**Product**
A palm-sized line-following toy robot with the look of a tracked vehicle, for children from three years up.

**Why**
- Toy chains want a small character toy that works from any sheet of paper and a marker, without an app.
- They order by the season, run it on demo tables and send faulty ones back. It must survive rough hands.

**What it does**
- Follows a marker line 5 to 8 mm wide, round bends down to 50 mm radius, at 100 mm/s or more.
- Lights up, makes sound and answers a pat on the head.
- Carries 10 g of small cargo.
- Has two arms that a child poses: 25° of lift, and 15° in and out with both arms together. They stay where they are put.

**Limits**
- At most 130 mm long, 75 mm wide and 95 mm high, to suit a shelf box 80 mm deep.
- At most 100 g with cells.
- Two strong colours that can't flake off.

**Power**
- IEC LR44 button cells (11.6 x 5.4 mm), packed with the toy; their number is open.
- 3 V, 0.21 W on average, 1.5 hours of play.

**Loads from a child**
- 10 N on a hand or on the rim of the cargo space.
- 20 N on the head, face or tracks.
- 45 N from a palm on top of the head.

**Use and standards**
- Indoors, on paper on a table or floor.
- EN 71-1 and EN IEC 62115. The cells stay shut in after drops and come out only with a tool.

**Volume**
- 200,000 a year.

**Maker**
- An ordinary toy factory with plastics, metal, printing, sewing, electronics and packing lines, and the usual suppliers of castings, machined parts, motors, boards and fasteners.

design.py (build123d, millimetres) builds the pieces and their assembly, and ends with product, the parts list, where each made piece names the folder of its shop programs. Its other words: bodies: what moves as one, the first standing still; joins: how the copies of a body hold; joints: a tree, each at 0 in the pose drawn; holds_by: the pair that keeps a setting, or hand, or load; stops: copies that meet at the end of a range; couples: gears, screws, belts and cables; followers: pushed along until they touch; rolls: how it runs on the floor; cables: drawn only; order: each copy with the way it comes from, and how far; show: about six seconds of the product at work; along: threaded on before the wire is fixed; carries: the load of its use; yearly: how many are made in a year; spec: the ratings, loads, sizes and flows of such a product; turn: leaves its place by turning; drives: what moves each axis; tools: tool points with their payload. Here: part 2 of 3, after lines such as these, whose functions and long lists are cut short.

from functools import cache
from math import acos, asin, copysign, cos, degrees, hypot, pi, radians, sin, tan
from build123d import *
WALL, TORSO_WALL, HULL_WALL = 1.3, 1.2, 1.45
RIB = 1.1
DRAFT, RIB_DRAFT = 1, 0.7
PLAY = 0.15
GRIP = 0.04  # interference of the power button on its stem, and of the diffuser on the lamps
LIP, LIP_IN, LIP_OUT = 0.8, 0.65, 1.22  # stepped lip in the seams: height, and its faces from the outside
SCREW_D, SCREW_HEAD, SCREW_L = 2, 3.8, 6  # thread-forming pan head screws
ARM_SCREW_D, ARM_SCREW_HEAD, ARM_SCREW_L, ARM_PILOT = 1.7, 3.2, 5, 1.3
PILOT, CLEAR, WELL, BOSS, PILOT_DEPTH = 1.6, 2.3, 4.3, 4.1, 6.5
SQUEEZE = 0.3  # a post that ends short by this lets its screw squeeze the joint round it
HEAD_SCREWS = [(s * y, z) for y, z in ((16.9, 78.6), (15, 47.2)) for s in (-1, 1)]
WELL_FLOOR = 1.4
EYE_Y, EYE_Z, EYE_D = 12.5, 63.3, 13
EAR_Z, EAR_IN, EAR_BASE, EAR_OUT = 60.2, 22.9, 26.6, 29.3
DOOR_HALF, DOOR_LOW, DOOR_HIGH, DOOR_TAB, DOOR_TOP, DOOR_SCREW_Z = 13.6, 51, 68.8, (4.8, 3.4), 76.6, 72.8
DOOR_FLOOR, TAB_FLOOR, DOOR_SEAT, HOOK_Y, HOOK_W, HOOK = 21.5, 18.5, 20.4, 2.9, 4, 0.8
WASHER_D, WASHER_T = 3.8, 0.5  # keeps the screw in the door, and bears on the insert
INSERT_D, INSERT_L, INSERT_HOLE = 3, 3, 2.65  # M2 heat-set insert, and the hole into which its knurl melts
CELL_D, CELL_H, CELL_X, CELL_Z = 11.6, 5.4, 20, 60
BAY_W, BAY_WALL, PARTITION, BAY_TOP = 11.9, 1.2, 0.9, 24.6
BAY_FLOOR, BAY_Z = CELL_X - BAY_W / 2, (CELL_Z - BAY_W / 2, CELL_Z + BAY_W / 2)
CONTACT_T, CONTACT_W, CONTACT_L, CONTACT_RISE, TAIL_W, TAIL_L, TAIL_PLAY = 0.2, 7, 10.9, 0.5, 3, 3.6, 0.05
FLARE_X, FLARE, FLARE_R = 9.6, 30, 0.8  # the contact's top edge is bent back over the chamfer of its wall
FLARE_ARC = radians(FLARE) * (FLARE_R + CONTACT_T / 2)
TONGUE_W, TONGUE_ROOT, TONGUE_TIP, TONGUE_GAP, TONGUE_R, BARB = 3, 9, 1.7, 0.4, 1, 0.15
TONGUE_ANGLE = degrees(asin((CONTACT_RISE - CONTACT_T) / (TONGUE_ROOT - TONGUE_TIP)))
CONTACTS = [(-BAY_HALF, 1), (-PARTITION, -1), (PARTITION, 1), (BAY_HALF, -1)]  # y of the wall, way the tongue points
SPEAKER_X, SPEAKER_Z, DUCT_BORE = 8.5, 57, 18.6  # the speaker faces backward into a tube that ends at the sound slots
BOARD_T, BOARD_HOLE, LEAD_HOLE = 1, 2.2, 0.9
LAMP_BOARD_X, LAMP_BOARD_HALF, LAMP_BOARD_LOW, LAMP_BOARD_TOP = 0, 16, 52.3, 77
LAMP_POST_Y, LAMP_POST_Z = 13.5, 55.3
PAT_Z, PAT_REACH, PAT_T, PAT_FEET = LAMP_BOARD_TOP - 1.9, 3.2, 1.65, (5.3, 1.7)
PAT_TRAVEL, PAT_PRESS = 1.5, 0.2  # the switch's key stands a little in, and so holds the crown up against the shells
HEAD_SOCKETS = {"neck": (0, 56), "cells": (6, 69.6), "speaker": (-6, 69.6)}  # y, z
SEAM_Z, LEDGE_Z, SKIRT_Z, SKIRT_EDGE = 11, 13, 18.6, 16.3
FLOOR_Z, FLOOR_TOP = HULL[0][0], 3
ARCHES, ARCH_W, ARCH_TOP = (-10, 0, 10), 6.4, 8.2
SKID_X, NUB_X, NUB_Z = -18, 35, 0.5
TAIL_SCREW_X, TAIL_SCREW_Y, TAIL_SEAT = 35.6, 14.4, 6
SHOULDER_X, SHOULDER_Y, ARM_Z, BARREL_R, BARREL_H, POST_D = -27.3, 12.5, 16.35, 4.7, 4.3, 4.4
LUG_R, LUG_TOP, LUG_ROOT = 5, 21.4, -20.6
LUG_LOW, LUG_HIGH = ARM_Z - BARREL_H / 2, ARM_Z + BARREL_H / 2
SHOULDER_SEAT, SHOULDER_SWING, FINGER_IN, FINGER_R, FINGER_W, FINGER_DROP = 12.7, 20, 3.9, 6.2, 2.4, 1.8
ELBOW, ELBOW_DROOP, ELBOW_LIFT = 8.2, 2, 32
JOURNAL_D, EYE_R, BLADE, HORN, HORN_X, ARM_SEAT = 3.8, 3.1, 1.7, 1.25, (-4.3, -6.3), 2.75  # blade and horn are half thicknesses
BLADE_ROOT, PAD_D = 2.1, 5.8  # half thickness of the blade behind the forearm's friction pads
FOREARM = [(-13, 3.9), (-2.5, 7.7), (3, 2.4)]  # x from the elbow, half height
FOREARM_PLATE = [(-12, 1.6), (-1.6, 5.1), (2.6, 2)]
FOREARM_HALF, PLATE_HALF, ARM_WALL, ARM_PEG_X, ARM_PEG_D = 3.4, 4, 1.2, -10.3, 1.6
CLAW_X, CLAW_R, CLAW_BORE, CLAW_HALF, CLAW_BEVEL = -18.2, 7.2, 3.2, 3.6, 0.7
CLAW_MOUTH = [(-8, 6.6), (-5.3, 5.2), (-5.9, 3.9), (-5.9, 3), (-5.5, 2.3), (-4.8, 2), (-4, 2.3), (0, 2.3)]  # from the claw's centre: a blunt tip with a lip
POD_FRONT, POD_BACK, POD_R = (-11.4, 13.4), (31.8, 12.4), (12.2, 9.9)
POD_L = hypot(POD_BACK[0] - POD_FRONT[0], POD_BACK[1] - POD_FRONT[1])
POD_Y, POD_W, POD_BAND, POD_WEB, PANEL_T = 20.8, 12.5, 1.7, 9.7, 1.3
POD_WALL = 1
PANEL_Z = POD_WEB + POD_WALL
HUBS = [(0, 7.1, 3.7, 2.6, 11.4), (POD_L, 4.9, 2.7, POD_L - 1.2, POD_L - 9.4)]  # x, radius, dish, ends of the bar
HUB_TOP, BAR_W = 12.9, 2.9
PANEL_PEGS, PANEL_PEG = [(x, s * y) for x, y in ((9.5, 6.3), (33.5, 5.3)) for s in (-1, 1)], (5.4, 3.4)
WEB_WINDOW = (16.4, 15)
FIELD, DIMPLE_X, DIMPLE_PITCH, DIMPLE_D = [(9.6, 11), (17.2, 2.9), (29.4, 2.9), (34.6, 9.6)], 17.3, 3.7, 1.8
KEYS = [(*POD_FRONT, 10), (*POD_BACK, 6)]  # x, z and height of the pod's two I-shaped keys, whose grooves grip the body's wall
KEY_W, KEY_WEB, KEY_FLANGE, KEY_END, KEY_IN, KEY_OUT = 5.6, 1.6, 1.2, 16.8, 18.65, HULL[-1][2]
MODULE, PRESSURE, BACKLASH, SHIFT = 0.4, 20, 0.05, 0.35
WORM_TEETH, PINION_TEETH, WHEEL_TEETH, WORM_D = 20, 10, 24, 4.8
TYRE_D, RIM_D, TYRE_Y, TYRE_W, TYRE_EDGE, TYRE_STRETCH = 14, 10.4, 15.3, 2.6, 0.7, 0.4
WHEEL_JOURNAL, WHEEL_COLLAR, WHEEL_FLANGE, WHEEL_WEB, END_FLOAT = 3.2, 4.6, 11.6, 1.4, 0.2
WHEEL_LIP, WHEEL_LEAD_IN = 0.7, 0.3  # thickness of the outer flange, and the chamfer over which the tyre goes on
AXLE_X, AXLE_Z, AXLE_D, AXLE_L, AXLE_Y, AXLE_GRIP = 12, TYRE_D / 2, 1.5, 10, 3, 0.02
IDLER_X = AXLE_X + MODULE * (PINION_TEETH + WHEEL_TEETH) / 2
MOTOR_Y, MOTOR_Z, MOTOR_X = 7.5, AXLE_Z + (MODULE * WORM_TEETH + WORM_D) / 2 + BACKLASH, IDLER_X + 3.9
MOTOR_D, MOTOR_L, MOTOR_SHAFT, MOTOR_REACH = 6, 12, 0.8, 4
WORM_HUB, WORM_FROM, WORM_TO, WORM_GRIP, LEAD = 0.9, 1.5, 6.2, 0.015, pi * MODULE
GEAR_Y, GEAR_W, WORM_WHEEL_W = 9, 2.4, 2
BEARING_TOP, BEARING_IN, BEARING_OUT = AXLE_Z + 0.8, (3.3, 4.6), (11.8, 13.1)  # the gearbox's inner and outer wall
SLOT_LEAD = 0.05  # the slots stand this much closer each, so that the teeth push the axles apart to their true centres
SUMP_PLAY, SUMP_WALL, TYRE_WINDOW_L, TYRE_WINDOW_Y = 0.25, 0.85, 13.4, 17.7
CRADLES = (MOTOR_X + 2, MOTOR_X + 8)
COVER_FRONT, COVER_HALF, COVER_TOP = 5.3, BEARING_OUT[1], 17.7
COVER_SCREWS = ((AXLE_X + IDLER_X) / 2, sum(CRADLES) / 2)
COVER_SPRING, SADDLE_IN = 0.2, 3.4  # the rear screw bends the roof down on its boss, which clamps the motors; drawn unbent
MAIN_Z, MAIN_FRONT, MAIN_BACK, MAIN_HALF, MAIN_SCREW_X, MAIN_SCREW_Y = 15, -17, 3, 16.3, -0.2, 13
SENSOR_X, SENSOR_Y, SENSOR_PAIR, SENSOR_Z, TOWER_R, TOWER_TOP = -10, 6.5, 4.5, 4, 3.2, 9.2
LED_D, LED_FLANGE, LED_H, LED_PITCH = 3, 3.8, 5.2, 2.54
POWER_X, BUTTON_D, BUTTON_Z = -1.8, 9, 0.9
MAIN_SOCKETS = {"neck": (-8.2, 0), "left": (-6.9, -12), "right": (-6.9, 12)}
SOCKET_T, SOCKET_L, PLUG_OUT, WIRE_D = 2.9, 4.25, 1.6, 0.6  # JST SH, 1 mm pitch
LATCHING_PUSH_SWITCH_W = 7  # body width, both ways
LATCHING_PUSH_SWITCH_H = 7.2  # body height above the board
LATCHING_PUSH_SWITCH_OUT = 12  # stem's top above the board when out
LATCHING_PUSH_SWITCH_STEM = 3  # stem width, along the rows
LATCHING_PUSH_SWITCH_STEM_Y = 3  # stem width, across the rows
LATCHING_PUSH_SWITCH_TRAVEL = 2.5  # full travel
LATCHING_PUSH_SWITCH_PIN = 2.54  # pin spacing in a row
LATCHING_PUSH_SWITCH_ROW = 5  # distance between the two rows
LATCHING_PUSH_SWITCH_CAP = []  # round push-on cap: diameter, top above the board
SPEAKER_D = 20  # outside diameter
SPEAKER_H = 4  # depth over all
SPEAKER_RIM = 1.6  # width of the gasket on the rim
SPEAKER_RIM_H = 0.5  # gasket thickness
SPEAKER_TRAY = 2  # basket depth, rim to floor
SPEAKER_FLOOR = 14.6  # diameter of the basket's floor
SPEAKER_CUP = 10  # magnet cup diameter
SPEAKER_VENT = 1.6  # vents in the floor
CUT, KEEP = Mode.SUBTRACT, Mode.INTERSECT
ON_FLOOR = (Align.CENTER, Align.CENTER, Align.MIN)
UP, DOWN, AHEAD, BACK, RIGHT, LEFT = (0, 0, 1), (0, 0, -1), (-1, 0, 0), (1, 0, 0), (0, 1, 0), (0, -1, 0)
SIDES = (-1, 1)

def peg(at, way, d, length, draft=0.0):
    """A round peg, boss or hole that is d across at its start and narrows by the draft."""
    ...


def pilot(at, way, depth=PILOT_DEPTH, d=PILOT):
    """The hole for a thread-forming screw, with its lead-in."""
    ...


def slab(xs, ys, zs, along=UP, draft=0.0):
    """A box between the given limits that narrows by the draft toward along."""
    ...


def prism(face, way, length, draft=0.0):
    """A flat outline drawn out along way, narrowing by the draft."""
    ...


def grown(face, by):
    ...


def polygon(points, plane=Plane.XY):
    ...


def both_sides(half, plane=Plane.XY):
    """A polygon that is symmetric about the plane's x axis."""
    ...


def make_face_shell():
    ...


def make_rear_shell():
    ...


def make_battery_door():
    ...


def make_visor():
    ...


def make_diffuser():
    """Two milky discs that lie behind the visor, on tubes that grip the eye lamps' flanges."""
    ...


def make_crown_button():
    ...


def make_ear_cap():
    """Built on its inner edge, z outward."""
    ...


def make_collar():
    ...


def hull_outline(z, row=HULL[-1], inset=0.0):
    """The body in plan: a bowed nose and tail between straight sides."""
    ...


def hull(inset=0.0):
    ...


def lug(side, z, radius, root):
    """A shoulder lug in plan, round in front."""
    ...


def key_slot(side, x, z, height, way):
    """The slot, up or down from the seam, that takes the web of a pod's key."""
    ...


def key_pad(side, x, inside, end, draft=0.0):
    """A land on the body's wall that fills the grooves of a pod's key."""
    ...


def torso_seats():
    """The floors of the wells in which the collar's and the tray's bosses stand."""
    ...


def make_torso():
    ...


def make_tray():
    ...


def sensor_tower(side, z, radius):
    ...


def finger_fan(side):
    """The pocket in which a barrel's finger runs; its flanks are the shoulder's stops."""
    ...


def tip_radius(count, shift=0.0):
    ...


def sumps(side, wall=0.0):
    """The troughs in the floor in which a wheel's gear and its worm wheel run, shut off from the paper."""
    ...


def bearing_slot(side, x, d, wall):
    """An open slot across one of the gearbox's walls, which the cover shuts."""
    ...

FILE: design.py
def make_chassis():
    wall = lambda xs, ys: slab(xs, ys, (BEARING_TOP, FLOOR_TOP), DOWN, -RIB_DRAFT)
    tail = TAIL_SCREW_X - 3.3
    with BuildPart() as room:
        add(hull(HULL_WALL) & slab((-40, 50), (-25, 25), (FLOOR_TOP, 20)))
        add([prism(lug(s, SEAM_Z, BARREL_R + 0.05, LUG_ROOT - 0.15), DOWN, 9, -DRAFT) for s in SIDES], mode=CUT)
        for s in SIDES:
            add(slab((tail, 45), (s * (TAIL_SCREW_Y - 3.3), s * 22), (TAIL_SEAT + WELL_FLOOR, 2), DOWN, -DRAFT), mode=CUT)
    with BuildPart() as arches:
        with BuildSketch(Plane.YZ.offset(-30)):
            with Locations(*[(y, ARCH_TOP - ARCH_W) for y in ARCHES]):
                SlotOverall(2 * ARCH_W, ARCH_W, rotation=90)
        extrude(amount=10)
        add(hull(0.45), mode=CUT)
    with BuildPart() as chassis:
        add(hull())
        add(room.part, mode=CUT)
        add(arches.part, mode=CUT)
        add((prism(hull_outline(SEAM_Z, inset=LIP_IN), UP, LIP) - prism(hull_outline(SEAM_Z, inset=LIP_OUT), UP, LIP)) & slab((LUG_ROOT + 4, 50), (-25, 25), (0, 20)))
        add(wall((COVER_FRONT, COVER_FRONT + RIB), (-BEARING_OUT[0], BEARING_OUT[0])))  # the gearbox
        add([wall(xs, [s * y for y in ys]) for xs, ys in (((COVER_FRONT, tail + 0.5), BEARING_OUT), ((AXLE_X - 2.4, IDLER_X + 2.4), BEARING_IN)) for s in SIDES])
        add([slab((x - RIB / 2, x + RIB / 2), (s * SADDLE_IN, s * (BEARING_OUT[0] - 0.05)), (MOTOR_Z - 0.6, FLOOR_TOP), DOWN, -RIB_DRAFT) for x in CRADLES for s in SIDES])
        for x, top in zip(COVER_SCREWS, (COVER_TOP - 1.2, COVER_TOP - 1.2 - COVER_SPRING)):
            add(peg((x, 0, top), DOWN, BOSS - 0.1, top - FLOOR_TOP, -RIB_DRAFT))
            add(pilot((x, 0, top), DOWN, 12), mode=CUT)
        for s in SIDES:
            y = s * SHOULDER_Y
            add(prism(lug(s, SEAM_Z, BARREL_R + 0.05, LUG_ROOT - 0.15), UP, LUG_LOW - SEAM_Z, DRAFT))
            add(finger_fan(s), mode=CUT)
            add([peg((SHOULDER_X, y, SHOULDER_SEAT), DOWN, WELL, 12, -DRAFT), peg((SHOULDER_X, y, SHOULDER_SEAT), UP, CLEAR, 3)], mode=CUT)
            add([peg((TAIL_SCREW_X, s * TAIL_SCREW_Y, TAIL_SEAT), DOWN, WELL, 6, -DRAFT), peg((TAIL_SCREW_X, s * TAIL_SCREW_Y, TAIL_SEAT), UP, CLEAR, 2)], mode=CUT)
            add(peg((MAIN_SCREW_X, s * MAIN_SCREW_Y, MAIN_Z), DOWN, BOSS - 0.1, MAIN_Z - FLOOR_TOP, -RIB_DRAFT))
            add(pilot((MAIN_SCREW_X, s * MAIN_SCREW_Y, MAIN_Z), DOWN, 11.5), mode=CUT)
            add(slab((MOTOR_X + MOTOR_L + 0.1, MOTOR_X + MOTOR_L + 0.1 + RIB), (s * (MOTOR_Y - 2), s * (MOTOR_Y + 3.8)), (MOTOR_Z - 1.6, FLOOR_TOP), DOWN, -RIB_DRAFT))
            add(peg((MOTOR_X, s * MOTOR_Y, MOTOR_Z), BACK, MOTOR_D + 0.02, MOTOR_L), mode=CUT)
            add(sumps(s, SUMP_WALL))
            add(sumps(s), mode=CUT)
            add(slab((AXLE_X - TYRE_WINDOW_L / 2, AXLE_X + TYRE_WINDOW_L / 2), (s * (BEARING_OUT[1] + 0.07), s * TYRE_WINDOW_Y), (FLOOR_Z - 1, FLOOR_TOP)), mode=CUT)
            add(prism(sensor_tower(s, FLOOR_Z, TOWER_R - 0.4), UP, FLOOR_TOP - FLOOR_Z), mode=CUT)
            add([bearing_slot(s, AXLE_X + SLOT_LEAD, AXLE_D, BEARING_IN), bearing_slot(s, AXLE_X + SLOT_LEAD, WHEEL_JOURNAL, BEARING_OUT)], mode=CUT)
            add([bearing_slot(s, IDLER_X - SLOT_LEAD, AXLE_D, ys) for ys in (BEARING_IN, BEARING_OUT)], mode=CUT)
            add([key_pad(s, x, KEY_IN, z - height / 2 - 0.2) for x, z, height in KEYS])
            add([key_slot(s, *key, -1) for key in KEYS], mode=CUT)
        add(peg((POWER_X, 0, FLOOR_Z), UP, BUTTON_D + 0.6, FLOOR_TOP - FLOOR_Z), mode=CUT)
        for x, z in ((SKID_X, 0), (NUB_X, NUB_Z)):
            with BuildSketch(Plane.XZ):
                with BuildLine():
                    dome = TangentArc((x, z), (x + 2.4, FLOOR_Z), tangent=(1, 0))
                    Polyline(dome @ 1, (x, FLOOR_Z), dome @ 0)
                make_face()
            revolve(axis=Axis((x, 0, 0), UP))
    return chassis.part


def cover_gap():
    """Opens the cover's back for the motors, and up to the roof between them."""
    opening = lambda half, top: slab((CRADLES[1] - 1.5, CRADLES[1] + 2), (-half, half), (BEARING_TOP - 1, top), UP, DRAFT)
    return opening(COVER_HALF - RIB - 0.1, MOTOR_Z + 0.1) + opening(SADDLE_IN + 0.1, COVER_TOP - 1.2)


def journal_arch(side):
    return peg((AXLE_X + SLOT_LEAD, side * (BEARING_OUT[0] - 0.2), AXLE_Z), (0, side, 0), WHEEL_JOURNAL + PLAY, 2)


def make_gear_cover():
    """Holds the axles in their slots, and its sprung roof clamps the motors."""
    plan = [(COVER_FRONT, COVER_HALF), (CRADLES[1] + 0.7, COVER_HALF)]
    roof = lambda less: prism(both_sides([(0, COVER_HALF + 1), (COVER_TOP - 3.5 - 0.4 * less, COVER_HALF + 1), (COVER_TOP - less, COVER_HALF - 2.5 - 0.4 * less)], Plane((0, 0, 0), x_dir=UP, z_dir=BACK)), BACK, 40)
    with BuildPart() as room:
        add(prism(grown(both_sides(plan, Plane.XY.offset(BEARING_TOP)), -RIB), UP, 10, RIB_DRAFT))
        add(roof(1.2), mode=KEEP)
        add([slab((x - 0.6, x + 0.6), (s * (SADDLE_IN - 0.1), s * 15), (COVER_TOP, MOTOR_Z + 0.1), DOWN, DRAFT) for x in (MOTOR_X - 0.65, CRADLES[0]) for s in SIDES], mode=CUT)
        add([slab((x - 1.5, x + 1.5), (s * (BEARING_IN[0] - 0.2), s * (BEARING_IN[1] - 0.15)), (COVER_TOP, BEARING_TOP), DOWN, RIB_DRAFT) for x in (AXLE_X, IDLER_X) for s in SIDES], mode=CUT)
    with BuildPart() as cover:
        add(prism(both_sides(plan, Plane.XY.offset(BEARING_TOP)), UP, 10, RIB_DRAFT))
        add(roof(0), mode=KEEP)
        add([room.part, cover_gap(), journal_arch(-1), journal_arch(1)], mode=CUT)
        for s in SIDES:
            add(peg((MOTOR_X, s * MOTOR_Y, MOTOR_Z), BACK, MOTOR_D - 0.04, MOTOR_L), mode=CUT)
            add(peg((MOTOR_X, s * MOTOR_Y, MOTOR_Z), AHEAD, 4, 1.5), mode=CUT)
        add([peg((x, 0, COVER_TOP), DOWN, CLEAR, 1.2) for x in COVER_SCREWS], mode=CUT)
    return cover.part


def teeth(count, z, shift=0.0, phase=0.0):
    """The outline of an involute spur gear with a tooth on the angle phase."""
    pitch = MODULE * count / 2
    base, root, tip = pitch * cos(radians(PRESSURE)), pitch - (1.25 - shift) * MODULE, tip_radius(count, shift)
    involute = lambda a: tan(a) - a
    half = lambda r: (MODULE * (pi / 2 + 2 * shift * tan(radians(PRESSURE))) - BACKLASH) / (2 * pitch) + involute(radians(PRESSURE)) - involute(acos(min(base / r, 1)))
    start, edges = max(base, root), []
    for k in range(count):
        middle = radians(phase) + 2 * pi * k / count
        at = lambda r, a: (r * cos(middle + a), r * sin(middle + a), z)
        for s in SIDES:
            edges.append(Edge.make_three_point_arc(*(at(r, s * half(r)) for r in (start, (start + tip) / 2, tip))))
            if root < base:
                edges.append(Edge.make_line(at(root, s * half(base)), at(base, s * half(base))))
        edges.append(Edge.make_line(at(tip, -half(tip)), at(tip, half(tip))))
        edges.append(Edge.make_line(at(root, half(start)), at(root, 2 * pi / count - half(start))))
    return Face(Wire(edges))


def make_wheel():
    """Gear, journal and road wheel in one, with the gearbox's wall between gear and wheel, and the tyre between two flanges."""
    start, end = BEARING_OUT[0] - END_FLOAT, BEARING_OUT[1] + END_FLOAT
    inner, outer, face = TYRE_Y - TYRE_W / 2, TYRE_Y + TYRE_W / 2, TYRE_Y + TYRE_W / 2 + WHEEL_LIP
    journal, collar, flange, rim = WHEEL_JOURNAL / 2, WHEEL_COLLAR / 2, WHEEL_FLANGE / 2, RIM_D / 2
    with BuildPart() as wheel:
        extrude(teeth(WHEEL_TEETH, GEAR_Y, -SHIFT), amount=GEAR_W, dir=UP)
        with BuildSketch(Plane.XZ):
            Polygon((0, GEAR_Y + 1), (collar, GEAR_Y + 1), (collar, start), (journal, start), (journal, end), (collar, end), (flange, end + 0.1), (flange, inner), (rim, inner),
                    (rim, outer), (flange, outer), (flange, face - WHEEL_LEAD_IN), (flange - WHEEL_LEAD_IN, face), (0, face), align=None)
        revolve(axis=Axis.Z)
        add(peg((0, 0, end + WHEEL_WEB), UP, RIM_D - 2.5, TYRE_W + WHEEL_LIP, -DRAFT), mode=CUT)
        add(axle_bore(GEAR_Y, AXLE_Y + AXLE_L), mode=CUT)  # blind: the axle is pressed home
    return wheel.part


def axle_bore(start, end):
    return peg((0, 0, start), UP, AXLE_D - AXLE_GRIP, end - start) + peg((0, 0, start), UP, AXLE_D + 0.4, 0.3, 40)


def make_tyre():
    with BuildPart() as tyre:
        with Locations((0, 0, TYRE_Y)):
            Cylinder(TYRE_D / 2, TYRE_W)
            fillet(tyre.edges().filter_by(GeomType.CIRCLE), TYRE_EDGE)
            Cylinder((RIM_D - TYRE_STRETCH) / 2, TYRE_W, mode=CUT)
    return tyre.part


def make_compound_gear():
    """Worm wheel and pinion in one. With its hub it fills the room between the gearbox's walls, so the axle's depth in it is not critical."""
    hub, start, end = BEARING_IN[1] + END_FLOAT, MOTOR_Y - WORM_WHEEL_W / 2, BEARING_OUT[0] - END_FLOAT
    with BuildPart() as gear:
        extrude(teeth(WORM_TEETH, start), amount=WORM_WHEEL_W, dir=UP)
        extrude(teeth(PINION_TEETH, start + WORM_WHEEL_W, SHIFT, 180 / PINION_TEETH), amount=end - start - WORM_WHEEL_W, dir=UP)
        add(peg((0, 0, start), DOWN, WHEEL_COLLAR, start - hub, DRAFT))
        add(axle_bore(hub, end), mode=CUT)
    return gear.part


def make_worm():
    """Single start, right-handed."""
    root, tip, flank = WORM_D / 2 - 1.25 * MODULE, WORM_D / 2 + MODULE, tan(radians(PRESSURE))
    gap = lambda r: LEAD / 4 + (r - WORM_D / 2) * flank
    first = MOTOR_X - IDLER_X - 3 * LEAD
    section = polygon([(root, first - gap(root)), (tip + 0.1, first - gap(tip + 0.1)), (tip + 0.1, first + gap(tip + 0.1)), (root, first + gap(root))], Plane.XZ)
    turn = Solid.sweep(section, Wire([Edge.make_helix(LEAD, LEAD, WORM_D / 2, (0, 0, first))]), is_frenet=True)
    with BuildPart() as worm:
        add(peg((0, 0, WORM_FROM), UP, 2 * tip, WORM_TO - WORM_FROM).rotate(Axis.Z, 45))
        for k in range(6):
            add(turn.translate((0, 0, k * LEAD)), mode=CUT)
        add(peg((0, 0, WORM_HUB), UP, 3.4, WORM_FROM - WORM_HUB))
        add([peg((0, 0, WORM_HUB), UP, MOTOR_SHAFT - WORM_GRIP, MOTOR_REACH - WORM_HUB), peg((0, 0, WORM_HUB), UP, MOTOR_SHAFT + 0.4, 0.3, 40)], mode=CUT)
    return worm.part


def make_sensor_shroud():
    """Four black wells, and two walls up to the board, keep the emitters' light from the receivers."""
    with BuildPart() as shroud:
        for s in SIDES:
            add(prism(sensor_tower(s, FLOOR_TOP, TOWER_R), UP, TOWER_TOP - FLOOR_TOP, RIB_DRAFT))
            add(slab((SENSOR_X - 0.6, SENSOR_X + 0.6), (s * SENSOR_Y - 3, s * SENSOR_Y + 3), (TOWER_TOP, MAIN_Z), UP, RIB_DRAFT))
            add(prism(sensor_tower(s, FLOOR_TOP, TOWER_R - 0.5), DOWN, FLOOR_TOP - FLOOR_Z, 3))
        add(slab((SENSOR_X - 3.1, SENSOR_X - 1.9), (-4.2, 4.2), (FLOOR_TOP, TOWER_TOP), UP, RIB_DRAFT))
        for x, y in sensors():
            add(peg((x, y, SENSOR_Z + LED_H - 1), UP, LED_FLANGE + 0.1, 9, -RIB_DRAFT), mode=CUT)
            add(peg((x, y, SENSOR_Z + LED_H - 1), DOWN, LED_D + 0.2, 6, -RIB_DRAFT), mode=CUT)
        add([prism(sensor_tower(s, SENSOR_Z - 0.4, LED_D / 2 + 0.2), DOWN, 2, -DRAFT) for s in SIDES], mode=CUT)
    return shroud.part


def sensors():
    """The emitters, then the receivers."""
    return [(SENSOR_X + t * SENSOR_PAIR / 2, s * SENSOR_Y) for t in SIDES for s in SIDES]


def make_power_button():
    """Built on its face; two ears over the floor keep it in the robot."""
    stem = MAIN_Z - LATCHING_PUSH_SWITCH_OUT - BUTTON_Z
    with BuildPart() as button:
        add(peg((0, 0, stem + 2), DOWN, BUTTON_D, stem + 2, DRAFT))
        fillet(button.edges().group_by(Axis.Z)[0], 0.6)
        add([slab((-1.5, 1.5), (s * (BUTTON_D / 2 - 0.8), s * (BUTTON_D / 2 + 1.4)), (stem + 0.7, stem + 2)) for s in SIDES])
        with BuildSketch(Plane.XY.offset(stem)):
            Circle(BUTTON_D / 2 - 1)
            Circle(LATCHING_PUSH_SWITCH_STEM / 2 + 1.2, mode=CUT)
            Rectangle(LATCHING_PUSH_SWITCH_STEM - GRIP, LATCHING_PUSH_SWITCH_STEM - GRIP)
        extrude(amount=2, mode=CUT)
    return button.part


def pod_outline(z, less=0.0):
    lean = asin((POD_R[0] - POD_R[1]) / POD_L)
    (a, b), (u, v) = (r - less for r in POD_R), (sin(lean), cos(lean))
    with BuildSketch(Plane.XY.offset(z)) as outline:
        with BuildLine():
            front = ThreePointArc((a * u, a * v), (-a, 0), (a * u, -a * v))
            back = ThreePointArc((POD_L + b * u, -b * v), (POD_L + b, 0), (POD_L + b * u, b * v))
            Line(front @ 1, back @ 0)
            Line(back @ 1, front @ 0)
        make_face()
    return outline.sketch.face()


def hub_bar(z, start, end, more=0.0):
    with BuildSketch(Plane.XY.offset(z)) as bar:
        with Locations(((start + end) / 2, 0)):
            SlotOverall(abs(end - start) + 2 * more, BAR_W + 2 * more)
    return bar.sketch.face()


def key_section(x, z, height):
    wing, web, inner = KEY_W / 2, KEY_WEB / 2, height / 2 - KEY_FLANGE
    half = [(wing, -height / 2), (wing, -inner), (web, -inner), (web, inner), (wing, inner), (wing, height / 2)]
    return polygon([*half, *((-u, v) for u, v in half[::-1])], Plane((x, 0, z)))


def make_pod():
    """Dummy track with its two hubs, built on its inner edge about the front hub, z outward."""
    with BuildPart() as hubs:
        for x, radius, dish, start, end in HUBS:
            add(peg((x, 0, PANEL_Z - 0.1), UP, 2 * radius, HUB_TOP - PANEL_Z + 0.1, DRAFT))
        fillet(hubs.edges().group_by(Axis.Z)[-1], 0.5)
        add([peg((x, 0, HUB_TOP), DOWN, 2 * dish, 0.7, 30) for x, radius, dish, start, end in HUBS], mode=CUT)
    with BuildPart() as bars:
        add([prism(hub_bar(PANEL_Z - 0.1, start, end), UP, HUB_TOP + 0.5 - PANEL_Z, DRAFT) for x, radius, dish, start, end in HUBS])
        fillet(bars.edges().group_by(Axis.Z)[-1], 0.6)
    with BuildPart() as pod:
        extrude(pod_outline(0), amount=POD_W, taper=0.7)
        add(prism(pod_outline(PANEL_Z, POD_BAND + 0.1), UP, POD_W - PANEL_Z), mode=CUT)
        fillet(pod.faces().sort_by(Axis.Z)[-1].outer_wire().edges(), 0.6)
        add(prism(pod_outline(0, POD_WALL), UP, POD_WEB, 0.7), mode=CUT)
        add([hubs.part, bars.part])
        with BuildSketch(Plane.XY.offset(POD_WEB)):
            with Locations(*PANEL_PEGS):
                RectangleRounded(PANEL_PEG[0] + 2 * PLAY, PANEL_PEG[1] + 2 * PLAY, 0.6)
            with Locations((POD_L / 2, 0)):
                RectangleRounded(*WEB_WINDOW, 3)
        extrude(amount=PANEL_Z - POD_WEB, mode=CUT)
        for (x, radius, *_), (*_, height) in zip(HUBS, KEYS):  # a key stands in each hollow hub
            shoulder, inside, flange = KEY_OUT - POD_Y, KEY_IN - POD_Y, (height - KEY_FLANGE) / 2
            add(peg((x, 0, POD_WEB), UP, 2 * radius - 2.2, 1.6, 3) & slab((x - radius, x + radius), (-flange, flange), (0, HUB_TOP)), mode=CUT)
            add(prism(key_section(x, shoulder, height), UP, PANEL_Z + 0.7 - shoulder, -0.5))
            add(slab((x - KEY_WEB / 2, x + KEY_WEB / 2), (-height / 2, height / 2), (inside, shoulder)))
            add(prism(key_section(x, inside, height), DOWN, KEY_IN - KEY_END, DRAFT))
    return pod.part


def make_pod_panel():
    top = PANEL_Z + PANEL_T
    with BuildPart() as panel:
        extrude(pod_outline(PANEL_Z, POD_BAND + 0.2), amount=PANEL_T, taper=2)
        for x, radius, dish, start, end in HUBS:
            add([peg((x, 0, PANEL_Z), UP, 2 * (radius + PLAY), PANEL_T), prism(hub_bar(PANEL_Z, start, end, PLAY), UP, PANEL_T)], mode=CUT)
        for s in SIDES:
            field = polygon([(x, s * y) for x, y in FIELD], Plane.XY.offset(top))
            edge = field - polygon([(FIELD[0][0] + 0.3, s * 11.5), (FIELD[1][0] + 0.25, s * 3.45), (FIELD[2][0] - 0.25, s * 3.45), (FIELD[3][0] - 0.3, s * 10.1)], Plane.XY.offset(top))
            extrude(edge, amount=0.3, dir=DOWN, mode=CUT)
            dimples = [(DIMPLE_X + k * DIMPLE_PITCH, 7.6 - 0.2 * k) for k in range(4)] + [(DIMPLE_X + (k + 0.5) * DIMPLE_PITCH, 4.9) for k in range(3)]
            add([peg((x, s * y, top), DOWN, DIMPLE_D, 0.4, 40) for x, y in dimples], mode=CUT)
        with BuildSketch(Plane.XY.offset(PANEL_Z)):
            with Locations(*PANEL_PEGS):
                RectangleRounded(*PANEL_PEG, 0.5)
                Rectangle(PANEL_PEG[0] - 2 * POD_WALL, PANEL_PEG[1] - 2 * POD_WALL, mode=CUT)
        extrude(amount=-POD_WALL - 0.4)
        chamfer([e for f in panel.faces().group_by(Axis.Z)[0] for e in f.outer_wire().edges()], 0.3)
    return panel.part


def turned(point, angle):
    a = radians(angle)
    return point[0] * cos(a) - point[1] * sin(a), point[0] * sin(a) + point[1] * cos(a)


def make_shoulder_barrel():
    """Turns on the torso's post, as far as its finger lets it. Its blade reaches into the forearm, where two horns end the elbow's travel."""
    (x0, z0), (x1, z1) = FOREARM[:2]
    slope = (z1 - z0) / (x1 - x0)
    land = [(x, z0 + slope * (x - x0) - ARM_WALL * hypot(1, slope) - 0.03) for x in HORN_X]
    with BuildPart() as barrel:
        with BuildSketch(Plane.XZ):
            Polygon((0, -BARREL_H / 2), (3.4, -BARREL_H / 2), (BARREL_R, 0.12 - BARREL_H / 2), (BARREL_R, BARREL_H / 2 - 0.12), (3.4, BARREL_H / 2), (0, BARREL_H / 2), align=None)
        revolve(axis=Axis.Z)
        with BuildSketch(Plane.XZ):  # the blade
            with Locations((-ELBOW, 0)):
                Circle(EYE_R)
                Rectangle(ELBOW - 3, BARREL_H - 2 * PLAY, align=(Align.MIN, Align.CENTER))
        extrude(amount=BLADE, both=True)
        with BuildSketch(Plane.XZ):  # its root
            with Locations((-BARREL_R + 0.2, 0)):
                Rectangle(3, BARREL_H - 2 * PLAY)
            with Locations((-ELBOW, 0)):
                Circle(PAD_D / 2 + PLAY, mode=CUT)
        extrude(amount=BLADE_ROOT, both=True)
        with BuildSketch(Plane.XZ):  # the horns
            with Locations((-ELBOW, 0)):
                Polygon(*(turned(at, ELBOW_DROOP) for at in land), *(turned((x, -z), ELBOW_DROOP - ELBOW_LIFT) for x, z in land[::-1]), (-1, -2.2), (-0.6, 2.9), align=None)
        extrude(amount=HORN, both=True)
        add(slab((FINGER_IN, FINGER_R), (-FINGER_W / 2, FINGER_W / 2), (-BARREL_H / 2 - FINGER_DROP, 1.2)))
        add([peg((0, 0, -BARREL_H / 2), UP, POST_D + 0.2, BARREL_H), peg((-ELBOW, -BLADE, 0), RIGHT, JOURNAL_D + 0.2, 2 * BLADE)], mode=CUT)
        add(peg((0, 0, BARREL_H / 2), DOWN, POST_D + 0.8, 0.3, 45), mode=CUT)
    return barrel.part


def elbow_gap():
    """Opens the forearm's end for the barrel's blade."""
    return slab((0.1, 5), (-9, 9), (0, BLADE_ROOT + PLAY))


def forearm_half():
    """What both halves share, built on the seam about the elbow, z outward."""
    outline = lambda z, less, half=FOREARM: both_sides([(x, y - less) for x, y in half[:2]] + [(half[2][0] - 0.1 * less, half[2][1] - 0.2 * less)], Plane.XY.offset(z)).outer_wire()
    inside = lambda z, less: grown(both_sides(FOREARM, Plane.XY.offset(z)), -less).outer_wire()
    with BuildPart() as claw:
        with BuildSketch(Plane.XZ) as ring:
            Polygon((CLAW_X - CLAW_R, 0), (CLAW_X - CLAW_BORE, 0), (CLAW_X - CLAW_BORE - 0.06, CLAW_HALF), (CLAW_X - CLAW_R + 0.06, CLAW_HALF), align=None)
            chamfer(ring.vertices().group_by(Axis.Y)[-1], CLAW_BEVEL)
        revolve(axis=Axis((CLAW_X, 0, 0), UP))
        add(prism(both_sides([(CLAW_X + x, y) for x, y in CLAW_MOUTH]), UP, CLAW_HALF + 1, -DRAFT), mode=CUT)
        with BuildSketch():
            with BuildLine():
                CenterArc((CLAW_X, 0), (CLAW_R + CLAW_BORE) / 2, -120, 240)
            trace(line_width=1.5)
        extrude(amount=CLAW_HALF - 1.3, mode=CUT)
    with BuildPart() as half:
        add(Solid.make_loft([outline(0, 0), outline(1.4, 0.05), outline(1.7, 0.5), outline(FOREARM_HALF, 1.7)], ruled=True))
        add(Solid.make_loft([outline(FOREARM_HALF, 0, FOREARM_PLATE), outline(PLATE_HALF, 0.4, FOREARM_PLATE)], ruled=True))
        add(Solid.make_loft([inside(0, ARM_WALL), inside(1.3, ARM_WALL + 0.03), inside(2.3, 2)], ruled=True), mode=CUT)
        add([elbow_gap(), peg((0, 0, 0), UP, 2 * (EYE_R + PLAY), BLADE + PLAY)], mode=CUT)
        add(peg((0, 0, BLADE), UP, PAD_D, 1.1))  # bears on the blade
        add(claw.part)
    return half.part


def make_outer_forearm():
    with BuildPart() as outer:
        add(forearm_half())
        with BuildSketch(Plane.XY.offset(PLATE_HALF)):
            Polygon((-4.6, 0), (0.2, -2.6), (0.2, 2.6), align=None)
        extrude(amount=0.4, taper=45)
        add(peg((0, 0, BLADE), DOWN, JOURNAL_D, 2 * BLADE - SQUEEZE))
        add(pilot((0, 0, SQUEEZE - BLADE), UP, 4.45, ARM_PILOT), mode=CUT)
        add([peg((ARM_PEG_X, 0, 2.6), DOWN, ARM_PEG_D, 4.1), peg((ARM_PEG_X, 0, -1.5), DOWN, ARM_PEG_D, 0.3, 40)])
    return outer.part


def make_inner_forearm():
    with BuildPart() as inner:
        add(forearm_half())
        add([peg((0, 0, ARM_SEAT), UP, ARM_SCREW_HEAD + 2 * PLAY, 3, -DRAFT), peg((0, 0, 0), UP, ARM_SCREW_D + 2 * PLAY, 3)], mode=CUT)
        add(peg((ARM_PEG_X, 0, 0), UP, ARM_PEG_D + 2.3, 2.6))
        add(peg((ARM_PEG_X, 0, 0), UP, ARM_PEG_D + 0.2, 2.4), mode=CUT)
    return inner.part


def contact_outline():
    """Half of the contact's blank: x, y and the radius of each corner."""
    tail, barb, plate = TAIL_W / 2 - 0.1, TAIL_W / 2 + BARB, CONTACT_W / 2
    return [(-TAIL_L, tail - 0.4, 0.3), (-BAY_WALL - 0.3, tail, 0.3), (-0.5, barb, 0.1), (-0.5, tail, 0.1), (0, tail, 0.1), (0, plate, 0.4), (CONTACT_L, plate, 0.4)]


def make_cell_contact():
    """Plate with a barbed solder tail, a sprung tongue and a flared top."""
    hinge_line = Axis((FLARE_X, 0, -FLARE_R), RIGHT)
    with BuildPart() as flat:
        with BuildSketch() as blank:
            add(both_sides([(x, y) for x, y, radius in contact_outline()]))
            fillet(blank.vertices().filter_by(lambda v: abs(v.Y) > TAIL_W * 0.7), contact_outline()[-1][2])
            with Locations((TONGUE_TIP - TONGUE_GAP, 0)):
                Rectangle(TONGUE_ROOT - TONGUE_TIP + TONGUE_GAP, TONGUE_W + 2 * TONGUE_GAP, align=(Align.MIN, Align.CENTER), mode=CUT)
        extrude(amount=CONTACT_T)
    flare = flat.part.split(Plane.YZ.offset(FLARE_X + FLARE_ARC), Keep.TOP).translate((-FLARE_ARC, 0, 0)).rotate(hinge_line, FLARE)
    with BuildPart() as contact:
        add(flat.part)
        split(bisect_by=Plane.YZ.offset(FLARE_X), keep=Keep.BOTTOM)
        revolve(contact.faces().sort_by(Axis.X)[-1], hinge_line, FLARE)
        add(flare)
        with Locations(Pos(TONGUE_ROOT, 0, 0) * Rot(0, TONGUE_ANGLE, 0)):
            Box(TONGUE_ROOT - TONGUE_TIP, TONGUE_W, CONTACT_T, align=(Align.MAX, Align.CENTER, Align.MIN))
    return contact.part


def main_board_outline():
    return [(MAIN_FRONT, MAIN_HALF - 2), (MAIN_FRONT + 2, MAIN_HALF), (MAIN_BACK, MAIN_HALF)]

def make_main_board():
    with BuildPart() as board:
        extrude(both_sides(main_board_outline()), amount=BOARD_T, dir=UP)
        add([peg((MAIN_SCREW_X, s * MAIN_SCREW_Y, 0), UP, BOARD_HOLE, BOARD_T) for s in SIDES], mode=CUT)
        add([peg((x + t * LED_PITCH / 2, y, 0), UP, LEAD_HOLE, BOARD_T) for x, y in sensors() for t in SIDES], mode=CUT)
        add([peg((POWER_X + t * LATCHING_PUSH_SWITCH_ROW / 2, k * LATCHING_PUSH_SWITCH_PIN, 0), UP, LEAD_HOLE, BOARD_T) for k in (-1, 0, 1) for t in SIDES], mode=CUT)
    return board.part


def lamp_board_outline():
    half = [(LAMP_BOARD_HALF, LAMP_BOARD_LOW), (LAMP_BOARD_HALF, LAMP_BOARD_TOP - 5), (LAMP_BOARD_HALF - 6, LAMP_BOARD_TOP)]
    return [*half, *((-y, z) for y, z in half[::-1])]


def make_lamp_board():
    """Its parts face forward: x runs to the robot's left, and y is the height."""
    with BuildPart() as board:
        extrude(polygon(lamp_board_outline()), amount=BOARD_T, dir=UP)
        add([peg((s * LAMP_POST_Y, LAMP_POST_Z, 0), UP, BOARD_HOLE, BOARD_T) for s in SIDES], mode=CUT)
        add([peg((s * EYE_Y + t * LED_PITCH / 2, EYE_Z, 0), UP, LEAD_HOLE, BOARD_T) for s in SIDES for t in SIDES], mode=CUT)
    return board.part


def make_screw(d=SCREW_D, length=SCREW_L, head=SCREW_HEAD, height=1.66, point=(1.6, 0.2)):
    with BuildPart() as screw:
        with BuildSketch(Plane.XZ):
            with BuildLine():
                top, rim = (0.65 * d, height), (head / 2, height / 2)
                Polyline(top, (0, height), (0, -length), (point[1], -length), (d / 2, point[0] - length), (d / 2, 0), (head / 2, 0), rim)
                RadiusArc(rim, top, -0.55 * d)
            make_face()
        revolve(axis=Axis.Z)
        with Locations((0, 0, height)):
            Box(d, d / 4, 0.8 * d, mode=CUT)
            Box(d / 4, d, 0.8 * d, mode=CUT)
    return screw.part


def make_arm_screw():
    return make_screw(ARM_SCREW_D, ARM_SCREW_L, ARM_SCREW_HEAD, 1.41, (1.36, 0.15))


def make_door_screw():
    return make_screw(SCREW_D, 5, 4, 1.6, (0.24, 0.76))


def make_door_washer():
    """As it sits on the screw, whose thread has cut into its bore."""
    with BuildPart() as washer:
        add(peg((0, 0, 0), UP, WASHER_D, WASHER_T))
        add(peg((0, 0, 0), UP, SCREW_D, WASHER_T), mode=CUT)
    return washer.part


def make_door_insert():
    with BuildPart() as insert:
        add(peg((0, 0, 0), DOWN, INSERT_D, INSERT_L))
        add(peg((0, 0, 0), DOWN, SCREW_D, INSERT_L), mode=CUT)
    return insert.part


def make_axle():
    """Its straight knurl bites 0.02 into the gear's bore; drawn plain"""
    with BuildPart() as axle:
        add(peg((0, 0, 0), UP, AXLE_D, AXLE_L))
        chamfer(axle.edges().filter_by(GeomType.CIRCLE), 0.15)
    return axle.part


def make_cell():
    """IEC LR44; the small face on top is minus."""
    with BuildPart() as cell:
        add(peg((0, 0, 0), UP, CELL_D, CELL_H - 0.5))
        fillet(cell.edges().filter_by(GeomType.CIRCLE), 0.4)
        add(peg((0, 0, CELL_H - 0.5), UP, 9.2, 0.5, 20))
    return cell.part


def make_motor_can():
    with BuildPart() as can:
        add(peg((0, 0, 0), DOWN, MOTOR_D, MOTOR_L))
        fillet(can.edges().group_by(Axis.Z)[-1], 0.4)
        add(peg((0, 0, 0), UP, 2.2, 0.5))
        add(peg((0, 0, -MOTOR_L), UP, MOTOR_D - 1, 0.4), mode=CUT)
        add(peg((0, 0, 0.5), DOWN, MOTOR_SHAFT + 0.06, MOTOR_L - 1.5), mode=CUT)
    return can.part


def make_motor_shaft():
    """Its straight knurl bites into the worm's bore; drawn plain"""
    with BuildPart() as shaft:
        add(peg((0, 0, MOTOR_REACH), DOWN, MOTOR_SHAFT, MOTOR_REACH + MOTOR_L - 3))
        chamfer(shaft.edges().group_by(Axis.Z)[-1], 0.1)
    return shaft.part


def make_speaker_basket():
    a, b, g = SPEAKER_D / 2 - SPEAKER_RIM - 0.8, SPEAKER_FLOOR / 2, -SPEAKER_RIM_H
    with BuildPart() as basket:
        with BuildSketch(Plane.XZ):  # 0.5 mm sheet, pressed to a tray with a flat rim
            with BuildLine():
                Polyline((0, -SPEAKER_TRAY), (b, -SPEAKER_TRAY), (a, g), (SPEAKER_D / 2, g), (SPEAKER_D / 2, g - 0.5), (a + 0.5, g - 0.5), (b + 0.4, -SPEAKER_TRAY - 0.5), (0, -SPEAKER_TRAY - 0.5), close=True)
            make_face()
        revolve(axis=Axis.Z)
        with PolarLocations((SPEAKER_CUP + SPEAKER_FLOOR) / 4, 6):
            Cylinder(SPEAKER_VENT / 2, 100, mode=Mode.SUBTRACT)
        with Locations((0, 0, -SPEAKER_H)):
            Cylinder(SPEAKER_CUP / 2, SPEAKER_H - SPEAKER_TRAY, align=(Align.CENTER, Align.CENTER, Align.MIN))  # the magnet in its cup
        fillet(basket.edges().group_by(Axis.Z)[0], 0.5)
    return basket.part


def make_speaker_cone():
    a, g, c = SPEAKER_D / 2 - SPEAKER_RIM, -SPEAKER_RIM_H, SPEAKER_CUP * 0.36
    roll, low = 0.07 * SPEAKER_D, -SPEAKER_TRAY + 0.6
    with BuildPart() as cone:
        with BuildSketch(Plane.XZ):  # rim, roll, cone and dome: one curve drawn twice, 0.25 mm apart
            with BuildLine():
                for up in (0, 0.25):
                    Line((a - 0.02, g + up), (a - 0.8, g + up))
                    ThreePointArc((a - 0.8, g + up), (a - 0.8 - roll / 2, g + up + 0.1 * roll), (a - 0.8 - roll, g + up))
                    Line((a - 0.8 - roll, g + up), (c, low + up))
                    ThreePointArc((c, low + up), (c / 2, low + up + 0.19 * c), (0, low + up + 0.25 * c))
                Line((a - 0.02, g), (a - 0.02, g + 0.25))
                Line((0, low + 0.25 * c), (0, low + 0.25 * c + 0.25))
            make_face()
        revolve(axis=Axis.Z)
    return cone.part


def make_speaker_gasket():
    with BuildPart() as gasket:
        Cylinder(SPEAKER_D / 2, SPEAKER_RIM_H, align=(Align.CENTER, Align.CENTER, Align.MAX))
        Cylinder(SPEAKER_D / 2 - SPEAKER_RIM, SPEAKER_RIM_H, align=(Align.CENTER, Align.CENTER, Align.MAX), mode=Mode.SUBTRACT)
    return gasket.part


def make_speaker_terminals():
    wide = (SPEAKER_FLOOR - SPEAKER_CUP) / 2 - 0.6
    with BuildPart() as terminals:
        with Locations((0, -(SPEAKER_FLOOR + SPEAKER_CUP) / 4, -SPEAKER_TRAY - 0.5)):
            Box(SPEAKER_CUP * 0.38, wide, 0.6, align=(Align.CENTER, Align.CENTER, Align.MAX))
        with Locations((-SPEAKER_CUP * 0.1, -(SPEAKER_FLOOR + SPEAKER_CUP) / 4, -SPEAKER_TRAY - 1.1), (SPEAKER_CUP * 0.1, -(SPEAKER_FLOOR + SPEAKER_CUP) / 4, -SPEAKER_TRAY - 1.1)):
            Cylinder(min(wide, SPEAKER_CUP * 0.2) * 0.4, 0.2, align=(Align.CENTER, Align.CENTER, Align.MAX))  # solder
    return terminals.part


def make_lamp():
    """3 mm leaded lamp or phototransistor with its flange on z = 0."""
    return leaded(2)


def make_line_sensor():
    return leaded(MAIN_Z - SENSOR_Z - LED_H + 2)


def leaded(legs):
    with BuildPart() as lamp:
        add(peg((0, 0, 1), UP, LED_D, LED_H - 1))
        fillet(lamp.edges().group_by(Axis.Z)[-1], 1.4)
        add(peg((0, 0, 0), UP, LED_FLANGE, 1))
        with GridLocations(LED_PITCH, 0, 2, 1):
            Box(0.5, 0.5, legs, align=(Align.CENTER, Align.CENTER, Align.MAX))
    return lamp.part


def make_latching_push_switch_body():
    with BuildPart() as body:
        with Locations((0, 0, LATCHING_PUSH_SWITCH_H / 2)):
            Box(LATCHING_PUSH_SWITCH_W, LATCHING_PUSH_SWITCH_W, LATCHING_PUSH_SWITCH_H)
        chamfer(body.faces().sort_by(Axis.Z)[-1].edges(), 0.3)
        with Locations(*[(0, s * LATCHING_PUSH_SWITCH_W / 2, LATCHING_PUSH_SWITCH_H * 0.4) for s in (-1, 1)]):
            Box(LATCHING_PUSH_SWITCH_W * 0.4, 0.4, 1.4, mode=Mode.SUBTRACT)  # windows where the housing snaps on its base
        with Locations((0, 0, LATCHING_PUSH_SWITCH_H)):
            Box(LATCHING_PUSH_SWITCH_STEM + 0.2, LATCHING_PUSH_SWITCH_STEM_Y + 0.2, 3, mode=Mode.SUBTRACT)
        with Locations((0, 0, LATCHING_PUSH_SWITCH_H - 0.7)):  # room for the stem's foot, which the lip above holds in
            Box(LATCHING_PUSH_SWITCH_STEM + 1.2, LATCHING_PUSH_SWITCH_STEM_Y + 1.2, LATCHING_PUSH_SWITCH_TRAVEL + 1.2, align=(Align.CENTER, Align.CENTER, Align.MAX), mode=Mode.SUBTRACT)
        with GridLocations(LATCHING_PUSH_SWITCH_PIN, LATCHING_PUSH_SWITCH_ROW, 3, 2):
            with Locations((0, 0, -1.25)):
                Box(0.6, 0.3, 4.5)
    return body.part


def make_latching_push_switch_stem():
    with BuildPart() as stem:
        with Locations((0, 0, LATCHING_PUSH_SWITCH_H - 1.75)):
            Box(LATCHING_PUSH_SWITCH_STEM + 1, LATCHING_PUSH_SWITCH_STEM_Y + 1, 1, align=(Align.CENTER, Align.CENTER, Align.MIN))  # foot, held under the lip
            Box(LATCHING_PUSH_SWITCH_STEM, LATCHING_PUSH_SWITCH_STEM_Y, LATCHING_PUSH_SWITCH_OUT - LATCHING_PUSH_SWITCH_H + 1.75, align=(Align.CENTER, Align.CENTER, Align.MIN))
        chamfer(stem.faces().sort_by(Axis.Z)[-1].edges(), 0.3)
        for d, top in LATCHING_PUSH_SWITCH_CAP:
            with Locations((0, 0, LATCHING_PUSH_SWITCH_H + LATCHING_PUSH_SWITCH_TRAVEL + 0.2)):
                Cylinder(d / 2, top - LATCHING_PUSH_SWITCH_H - LATCHING_PUSH_SWITCH_TRAVEL - 0.2, align=(Align.CENTER, Align.CENTER, Align.MIN))
            fillet(stem.edges().sort_by(Axis.Z)[-1], 0.5)
    return stem.part


def make_pat_switch():
    """Side-push detector switch; its key points to +y."""
    with BuildPart() as body:
        Box(4.7, 3.5, PAT_T, align=ON_FLOOR)
        with GridLocations(*PAT_FEET, 2, 2):
            Box(0.8, 0.7, 0.15, align=ON_FLOOR)
        add([slab((-1.35, 1.35), (1, 2), (0.25, PAT_T - 0.25)), slab((-1.85, 1.85), (0.7 + PAT_PRESS - PAT_TRAVEL, 1.3 + PAT_PRESS), (0.25, PAT_T - 0.25))], mode=CUT)
    return body.part


def make_pat_key():
    with BuildPart() as key:
        add([slab((-1.3, 1.3), (1, PAT_REACH), (0.3, PAT_T - 0.3)), slab((-1.8, 1.8), (0.7, 1.3), (0.3, PAT_T - 0.3))])
    return key.part


def socket(poles):
    """JST SH socket with its keyway, open toward +z."""
    with BuildPart() as housing:
        Box(poles + 2, SOCKET_T, SOCKET_L, align=ON_FLOOR)
        add([slab((-poles / 2 - 0.4, poles / 2 + 0.4), (-1, 0.8), (1, SOCKET_L)), slab((-0.4, 0.4), (0, 1.1), (1, SOCKET_L))], mode=CUT)
    return housing.part


def plug(poles):
    """JST SH plug with its key, seated in its socket's frame."""
    with BuildPart() as housing:
        add([slab((-poles / 2 - 0.41, poles / 2 + 0.41), (-1.01, 0.81), (1, SOCKET_L)), slab((-0.35, 0.35), (0, 1.05), (1, SOCKET_L))])
        add(slab((-poles / 2 - 0.9, poles / 2 + 0.9), (-1.3, 1.3), (SOCKET_L, SOCKET_L + PLUG_OUT)))
    return housing.part


def place(at, z, x=BACK):
    return Plane(at, x_dir=x, z_dir=z).location


def pod_place(side):
    return place((POD_FRONT[0], side * POD_Y, POD_FRONT[1]), (0, side, 0), (POD_BACK[0] - POD_FRONT[0], 0, POD_BACK[1] - POD_FRONT[1]))


def head_socket(name):
    """Top entry, on the front of the lamp board, where a finger reaches it while the face is off."""
    return place((LAMP_BOARD_X - BOARD_T, *HEAD_SOCKETS[name]), AHEAD, RIGHT)


def main_socket(name):
    """Top entry, standing on the main board."""
    return place((*MAIN_SOCKETS[name], MAIN_Z + BOARD_T), UP, (0, 1, 0))


ALONG_ARM = (cos(radians(ELBOW_DROOP)), 0, sin(radians(ELBOW_DROOP)))
MOTORS = [place((MOTOR_X, s * MOTOR_Y, MOTOR_Z), AHEAD, DOWN) for s in SIDES]
ELBOWS = [(SHOULDER_X - ELBOW, s * SHOULDER_Y, ARM_Z) for s in SIDES]
POWER = place((POWER_X, 0, MAIN_Z), DOWN, RIGHT)
SPEAKER = place((SPEAKER_X, 0, SPEAKER_Z), BACK, LEFT)
PAT = place((LAMP_BOARD_X - BOARD_T, 0, PAT_Z), AHEAD, LEFT)

if __name__ == "__main__":
    screw, axle, cell, sensor = make_screw(), make_axle(), make_cell(), make_line_sensor()
    pod, panel, ear, contact = make_pod(), make_pod_panel(), make_ear_cap(), make_cell_contact()
    barrel, outer, inner = make_shoulder_barrel(), make_outer_forearm(), make_inner_forearm()
    wheel, tyre, compound, worm = make_wheel(), make_tyre(), make_compound_gear(), make_worm()
    assembly = Compound(children=[
        Location() * make_chassis(),  # Chassis-1
        Location() * make_torso(),  # Torso-1
        Location() * make_collar(),  # Collar-1
        Location() * make_tray(),  # Tray-1
        Location() * make_face_shell(),  # Face shell-1
        Location() * make_rear_shell(),  # Rear shell-1
        Location() * make_battery_door(),  # Battery door-1
        Location() * make_visor(),  # Visor-1
        Location() * make_diffuser(),  # Diffuser-1
        Location() * make_crown_button(),  # Crown button-1
        *[place((0, s * EAR_IN, EAR_Z), (0, s, 0)) * ear for s in SIDES],  # Ear cap
        *[pod_place(s) * pod for s in SIDES],  # Pod
        *[pod_place(s) * panel for s in SIDES],  # Pod panel
        *[Pos(SHOULDER_X, s * SHOULDER_Y, ARM_Z) * barrel for s in SIDES],  # Shoulder barrel
        *[place(at, (0, s, 0), ALONG_ARM) * outer for at, s in zip(ELBOWS, SIDES)],  # Outer forearm
        *[place(at, (0, -s, 0), ALONG_ARM) * inner for at, s in zip(ELBOWS, SIDES)],  # Inner forearm
        *[place(at, (0, -s, 0)) * Pos(0, 0, ARM_SEAT) * make_arm_screw() for at, s in zip(ELBOWS, SIDES)],  # Arm screw
        *[place((AXLE_X, 0, AXLE_Z), (0, s, 0)) * wheel for s in SIDES],  # Wheel
        *[place((AXLE_X, 0, AXLE_Z), (0, s, 0)) * tyre for s in SIDES],  # Tyre
        *[place((IDLER_X, 0, AXLE_Z), (0, s, 0)) * compound for s in SIDES],  # Compound gear
        *[place((x, s * AXLE_Y, AXLE_Z), (0, s, 0)) * axle for x in (AXLE_X, IDLER_X) for s in SIDES],  # Axle
        *[at * worm for at in MOTORS],  # Worm
        *[at * make_motor_can() for at in MOTORS],  # Motor can
        *[at * make_motor_shaft() for at in MOTORS],  # Motor shaft
        Location() * make_gear_cover(),  # Gear cover-1
        Location() * make_sensor_shroud(),  # Sensor shroud-1
        Pos(0, 0, MAIN_Z) * make_main_board(),  # Main board-1
        *[place((x, y, SENSOR_Z + LED_H), DOWN) * sensor for x, y in sensors()[:2]],  # Infrared emitter
        *[place((x, y, SENSOR_Z + LED_H), DOWN) * sensor for x, y in sensors()[2:]],  # Line sensor
        POWER * make_latching_push_switch_body(),  # Power switch-1
        POWER * make_latching_push_switch_stem(),  # Power switch stem-1
        Pos(POWER_X, 0, BUTTON_Z) * make_power_button(),  # Power button-1
        place((LAMP_BOARD_X, 0, 0), AHEAD, LEFT) * make_lamp_board(),  # Lamp board-1
        *[place((LAMP_BOARD_X - BOARD_T, s * EYE_Y, EYE_Z), AHEAD, RIGHT) * make_lamp() for s in SIDES],  # Eye lamp
        PAT * make_pat_switch(),  # Pat switch-1
        PAT * make_pat_key(),  # Pat switch key-1
        SPEAKER * make_speaker_basket(),  # Speaker basket-1
        SPEAKER * make_speaker_cone(),  # Speaker cone-1
        SPEAKER * make_speaker_gasket(),  # Speaker gasket-1
        SPEAKER * make_speaker_terminals(),  # Speaker terminals-1
        *[place((BAY_FLOOR, y, CELL_Z), (0, way, 0)) * contact for y, way in CONTACTS],  # Cell contact
        *[place((CELL_X, s * (PARTITION + CONTACT_RISE + k * CELL_H), CELL_Z), (0, s, 0)) * cell for s in SIDES for k in (0, 1)],  # Cell
        main_socket("neck") * socket(6),  # Neck socket-1
        *[main_socket(name) * socket(2) for name in ("left", "right")],  # Motor socket
        head_socket("neck") * socket(6),  # Head socket-1
        head_socket("cells") * socket(3),  # Cell socket-1
        head_socket("speaker") * socket(2),  # Speaker socket-1
        *[at * plug(6) for at in (main_socket("neck"), head_socket("neck"))],  # Harness plug
        *[at * plug(2) for at in (main_socket("left"), main_socket("right"), head_socket("speaker"))],  # Lead plug
        head_socket("cells") * plug(3),  # Cell plug-1
        *[Pos(x, 0, COVER_TOP) * screw for x in COVER_SCREWS],  # Screw
        *[Pos(MAIN_SCREW_X, s * MAIN_SCREW_Y, MAIN_Z + BOARD_T) * screw for s in SIDES],  # Screw
        *[place((x, y, z - WELL_FLOOR), DOWN) * screw for x, y, z in torso_seats()],  # Screw
        *[place((SHOULDER_X, s * SHOULDER_Y, SHOULDER_SEAT), DOWN) * screw for s in SIDES],  # Screw
        *[place((TAIL_SCREW_X, s * TAIL_SCREW_Y, TAIL_SEAT), DOWN) * screw for s in SIDES],  # Screw
        *[place((LAMP_BOARD_X - BOARD_T, s * LAMP_POST_Y, LAMP_POST_Z), AHEAD, UP) * screw for s in SIDES],  # Screw
        *[place((WELL_FLOOR, y, z), BACK, UP) * screw for y, z in HEAD_SCREWS],  # Screw
        place((TAB_FLOOR, 0, DOOR_SCREW_Z), BACK, UP) * make_door_insert(),  # Door insert-1
        place((TAB_FLOOR, 0, DOOR_SCREW_Z), BACK, UP) * make_door_washer(),  # Door washer-1
        place((DOOR_SEAT, 0, DOOR_SCREW_Z), BACK, UP) * make_door_screw(),  # Door screw-1
    ])

ORANGE, GREY = "#ff8c14 plastic", "#4a4a4e plastic"
MOTOR = "coreless motor 6 x 12, knurled shaft 0.8, 3 V, 20 ohm, 18000 rpm"
LATCHING = "PCB latching push switch 7 x 7, self-locking"
LOUDSPEAKER = "small loudspeaker 20 x 4, 32 ohm, 0.25 W"
DETECTOR = "side-push detector switch 4.7 x 3.5, surface mount, 0.35 N, makes at 0.7 of its 1.5 mm travel"


def made(name, material, finish, **more):
    return {name: {"folder": name.lower().replace(" ", "_"), "material": material, "finish": finish, **more}}


def bought(name, what, material, finish, grams, **more):
    return {name: {"bought": what, "material": material, "finish": finish, "grams": grams, **more}}


PIECES = [
    *(made(name, "ABS", ORANGE) for name in ("Torso", "Face shell", "Rear shell", "Battery door", "Pod panel")),
    *(made(name, "ABS", GREY) for name in ("Chassis", "Collar", "Tray", "Crown button", "Ear cap", "Pod", "Outer forearm", "Inner forearm", "Gear cover", "Power button")),
    made("Shoulder barrel", "acetal (POM)", GREY),
    made("Visor", "PC", "#141214 plastic"),
    made("Diffuser", "PP", "white plastic"),  # natural PP is milky, and bears the press on the lamps
    made("Sensor shroud", "ABS", "black plastic"),
    *(made(name, "acetal (POM)", "white plastic") for name in ("Wheel", "Worm", "Compound gear")),
    made("Tyre", "TPE", "black rubber"),
    made("Cell contact", "spring steel", "nickel", flexible=True),
    *(made(name, "FR4", "green") for name in ("Main board", "Lamp board")),
    {"Screw": {"bought": "TAPPING 2x6"}, "Arm screw": {"bought": "TAPPING 1.7x5"}, "Door screw": {"bought": "ISO7045 M2x5"}, "Door insert": {"bought": "INSERT M2x3"}},
    bought("Door washer", "retaining washer for M2, 3.8 x 0.5", "pa6", "white plastic", 0.01),
    bought("Axle", "knurled toy axle 1.5 x 10", "steel, nickel plated", "nickel", 0.14),
    bought("Motor can", MOTOR, "steel, nickel plated", "nickel", 1.33),
    bought("Motor shaft", MOTOR, "stainless steel", "steel", 0.07),
    bought("Cell", "alkaline button cell LR44 (AG13), 1.5 V, 0.15 Ah", "steel", "nickel", 1.95),
    bought("Speaker basket", LOUDSPEAKER, "zinc steel", "zinc steel", 2.4),
    bought("Speaker cone", LOUDSPEAKER, "paper or polyester film", "black", 0.08, flexible=True),
    bought("Speaker gasket", LOUDSPEAKER, "grey board", "grey", 0.04),
    bought("Speaker terminals", LOUDSPEAKER, "epoxy board with solder pads", "green", 0.01),
    bought("Eye lamp", "LED 3 mm, green, 2 V 10 mA", "epoxy", "clear", 0.12),
    bought("Infrared emitter", "infrared LED TSAL4400, 3 mm, 940 nm, half angle 25 degrees, 1.2 V 10 mA", "epoxy", "clear", 0.13),
    bought("Line sensor", "phototransistor BPW85B, 3 mm, half angle 25 degrees", "epoxy", "clear", 0.13),
    bought("Power switch", LATCHING, "pa66", "black plastic", 0.62),
    bought("Power switch stem", LATCHING, "pom", "white plastic", 0.08),
    bought("Pat switch", DETECTOR, "pa6", "steel", 0.06),
    bought("Pat switch key", DETECTOR, "pa6", "black plastic", 0.01),
    bought("Neck socket", "JST SH socket BM06B-SRSS-TB, 6 poles, top entry, 1 A", "pa6", "white plastic", 0.12),
    bought("Motor socket", "JST SH socket BM02B-SRSS-TB, 2 poles, top entry, 1 A", "pa6", "white plastic", 0.06),
    bought("Head socket", "JST SH socket BM06B-SRSS-TB, 6 poles, top entry, 1 A", "pa6", "white plastic", 0.12),
    bought("Cell socket", "JST SH socket BM03B-SRSS-TB, 3 poles, top entry, 1 A", "pa6", "white plastic", 0.07),
    bought("Speaker socket", "JST SH socket BM02B-SRSS-TB, 2 poles, top entry, 1 A", "pa6", "white plastic", 0.06),
    bought("Harness plug", "JST SH plug SHR-06V-S-B, 6 poles, 1 A", "pa6", "white plastic", 0.08),
    bought("Cell plug", "JST SH plug SHR-03V-S-B, 3 poles, 1 A", "pa6", "white plastic", 0.04),
    bought("Lead plug", "JST SH plug SHR-02V-S-B, 2 poles, 1 A", "pa6", "white plastic", 0.03),
]

FINGER_PUSH, PALM_PUSH = 10, 45  # N
HANDS = (("left", -1, 1), ("right", 1, 2))  # name, side, number of the copy
RED, BLACK = "red plastic", "black plastic"
PLUGS = {"Harness plug-1": "Neck socket-1", "Harness plug-2": "Head socket-1", "Lead plug-1": "Motor socket-1", "Lead plug-2": "Motor socket-2",
         "Lead plug-3": "Speaker socket-1", "Cell plug-1": "Cell socket-1"}


def wire(finish, *way):
    return {"d": WIRE_D, "finish": finish, "through": [["frame", list(at), list(heading)] for at, heading in way]}
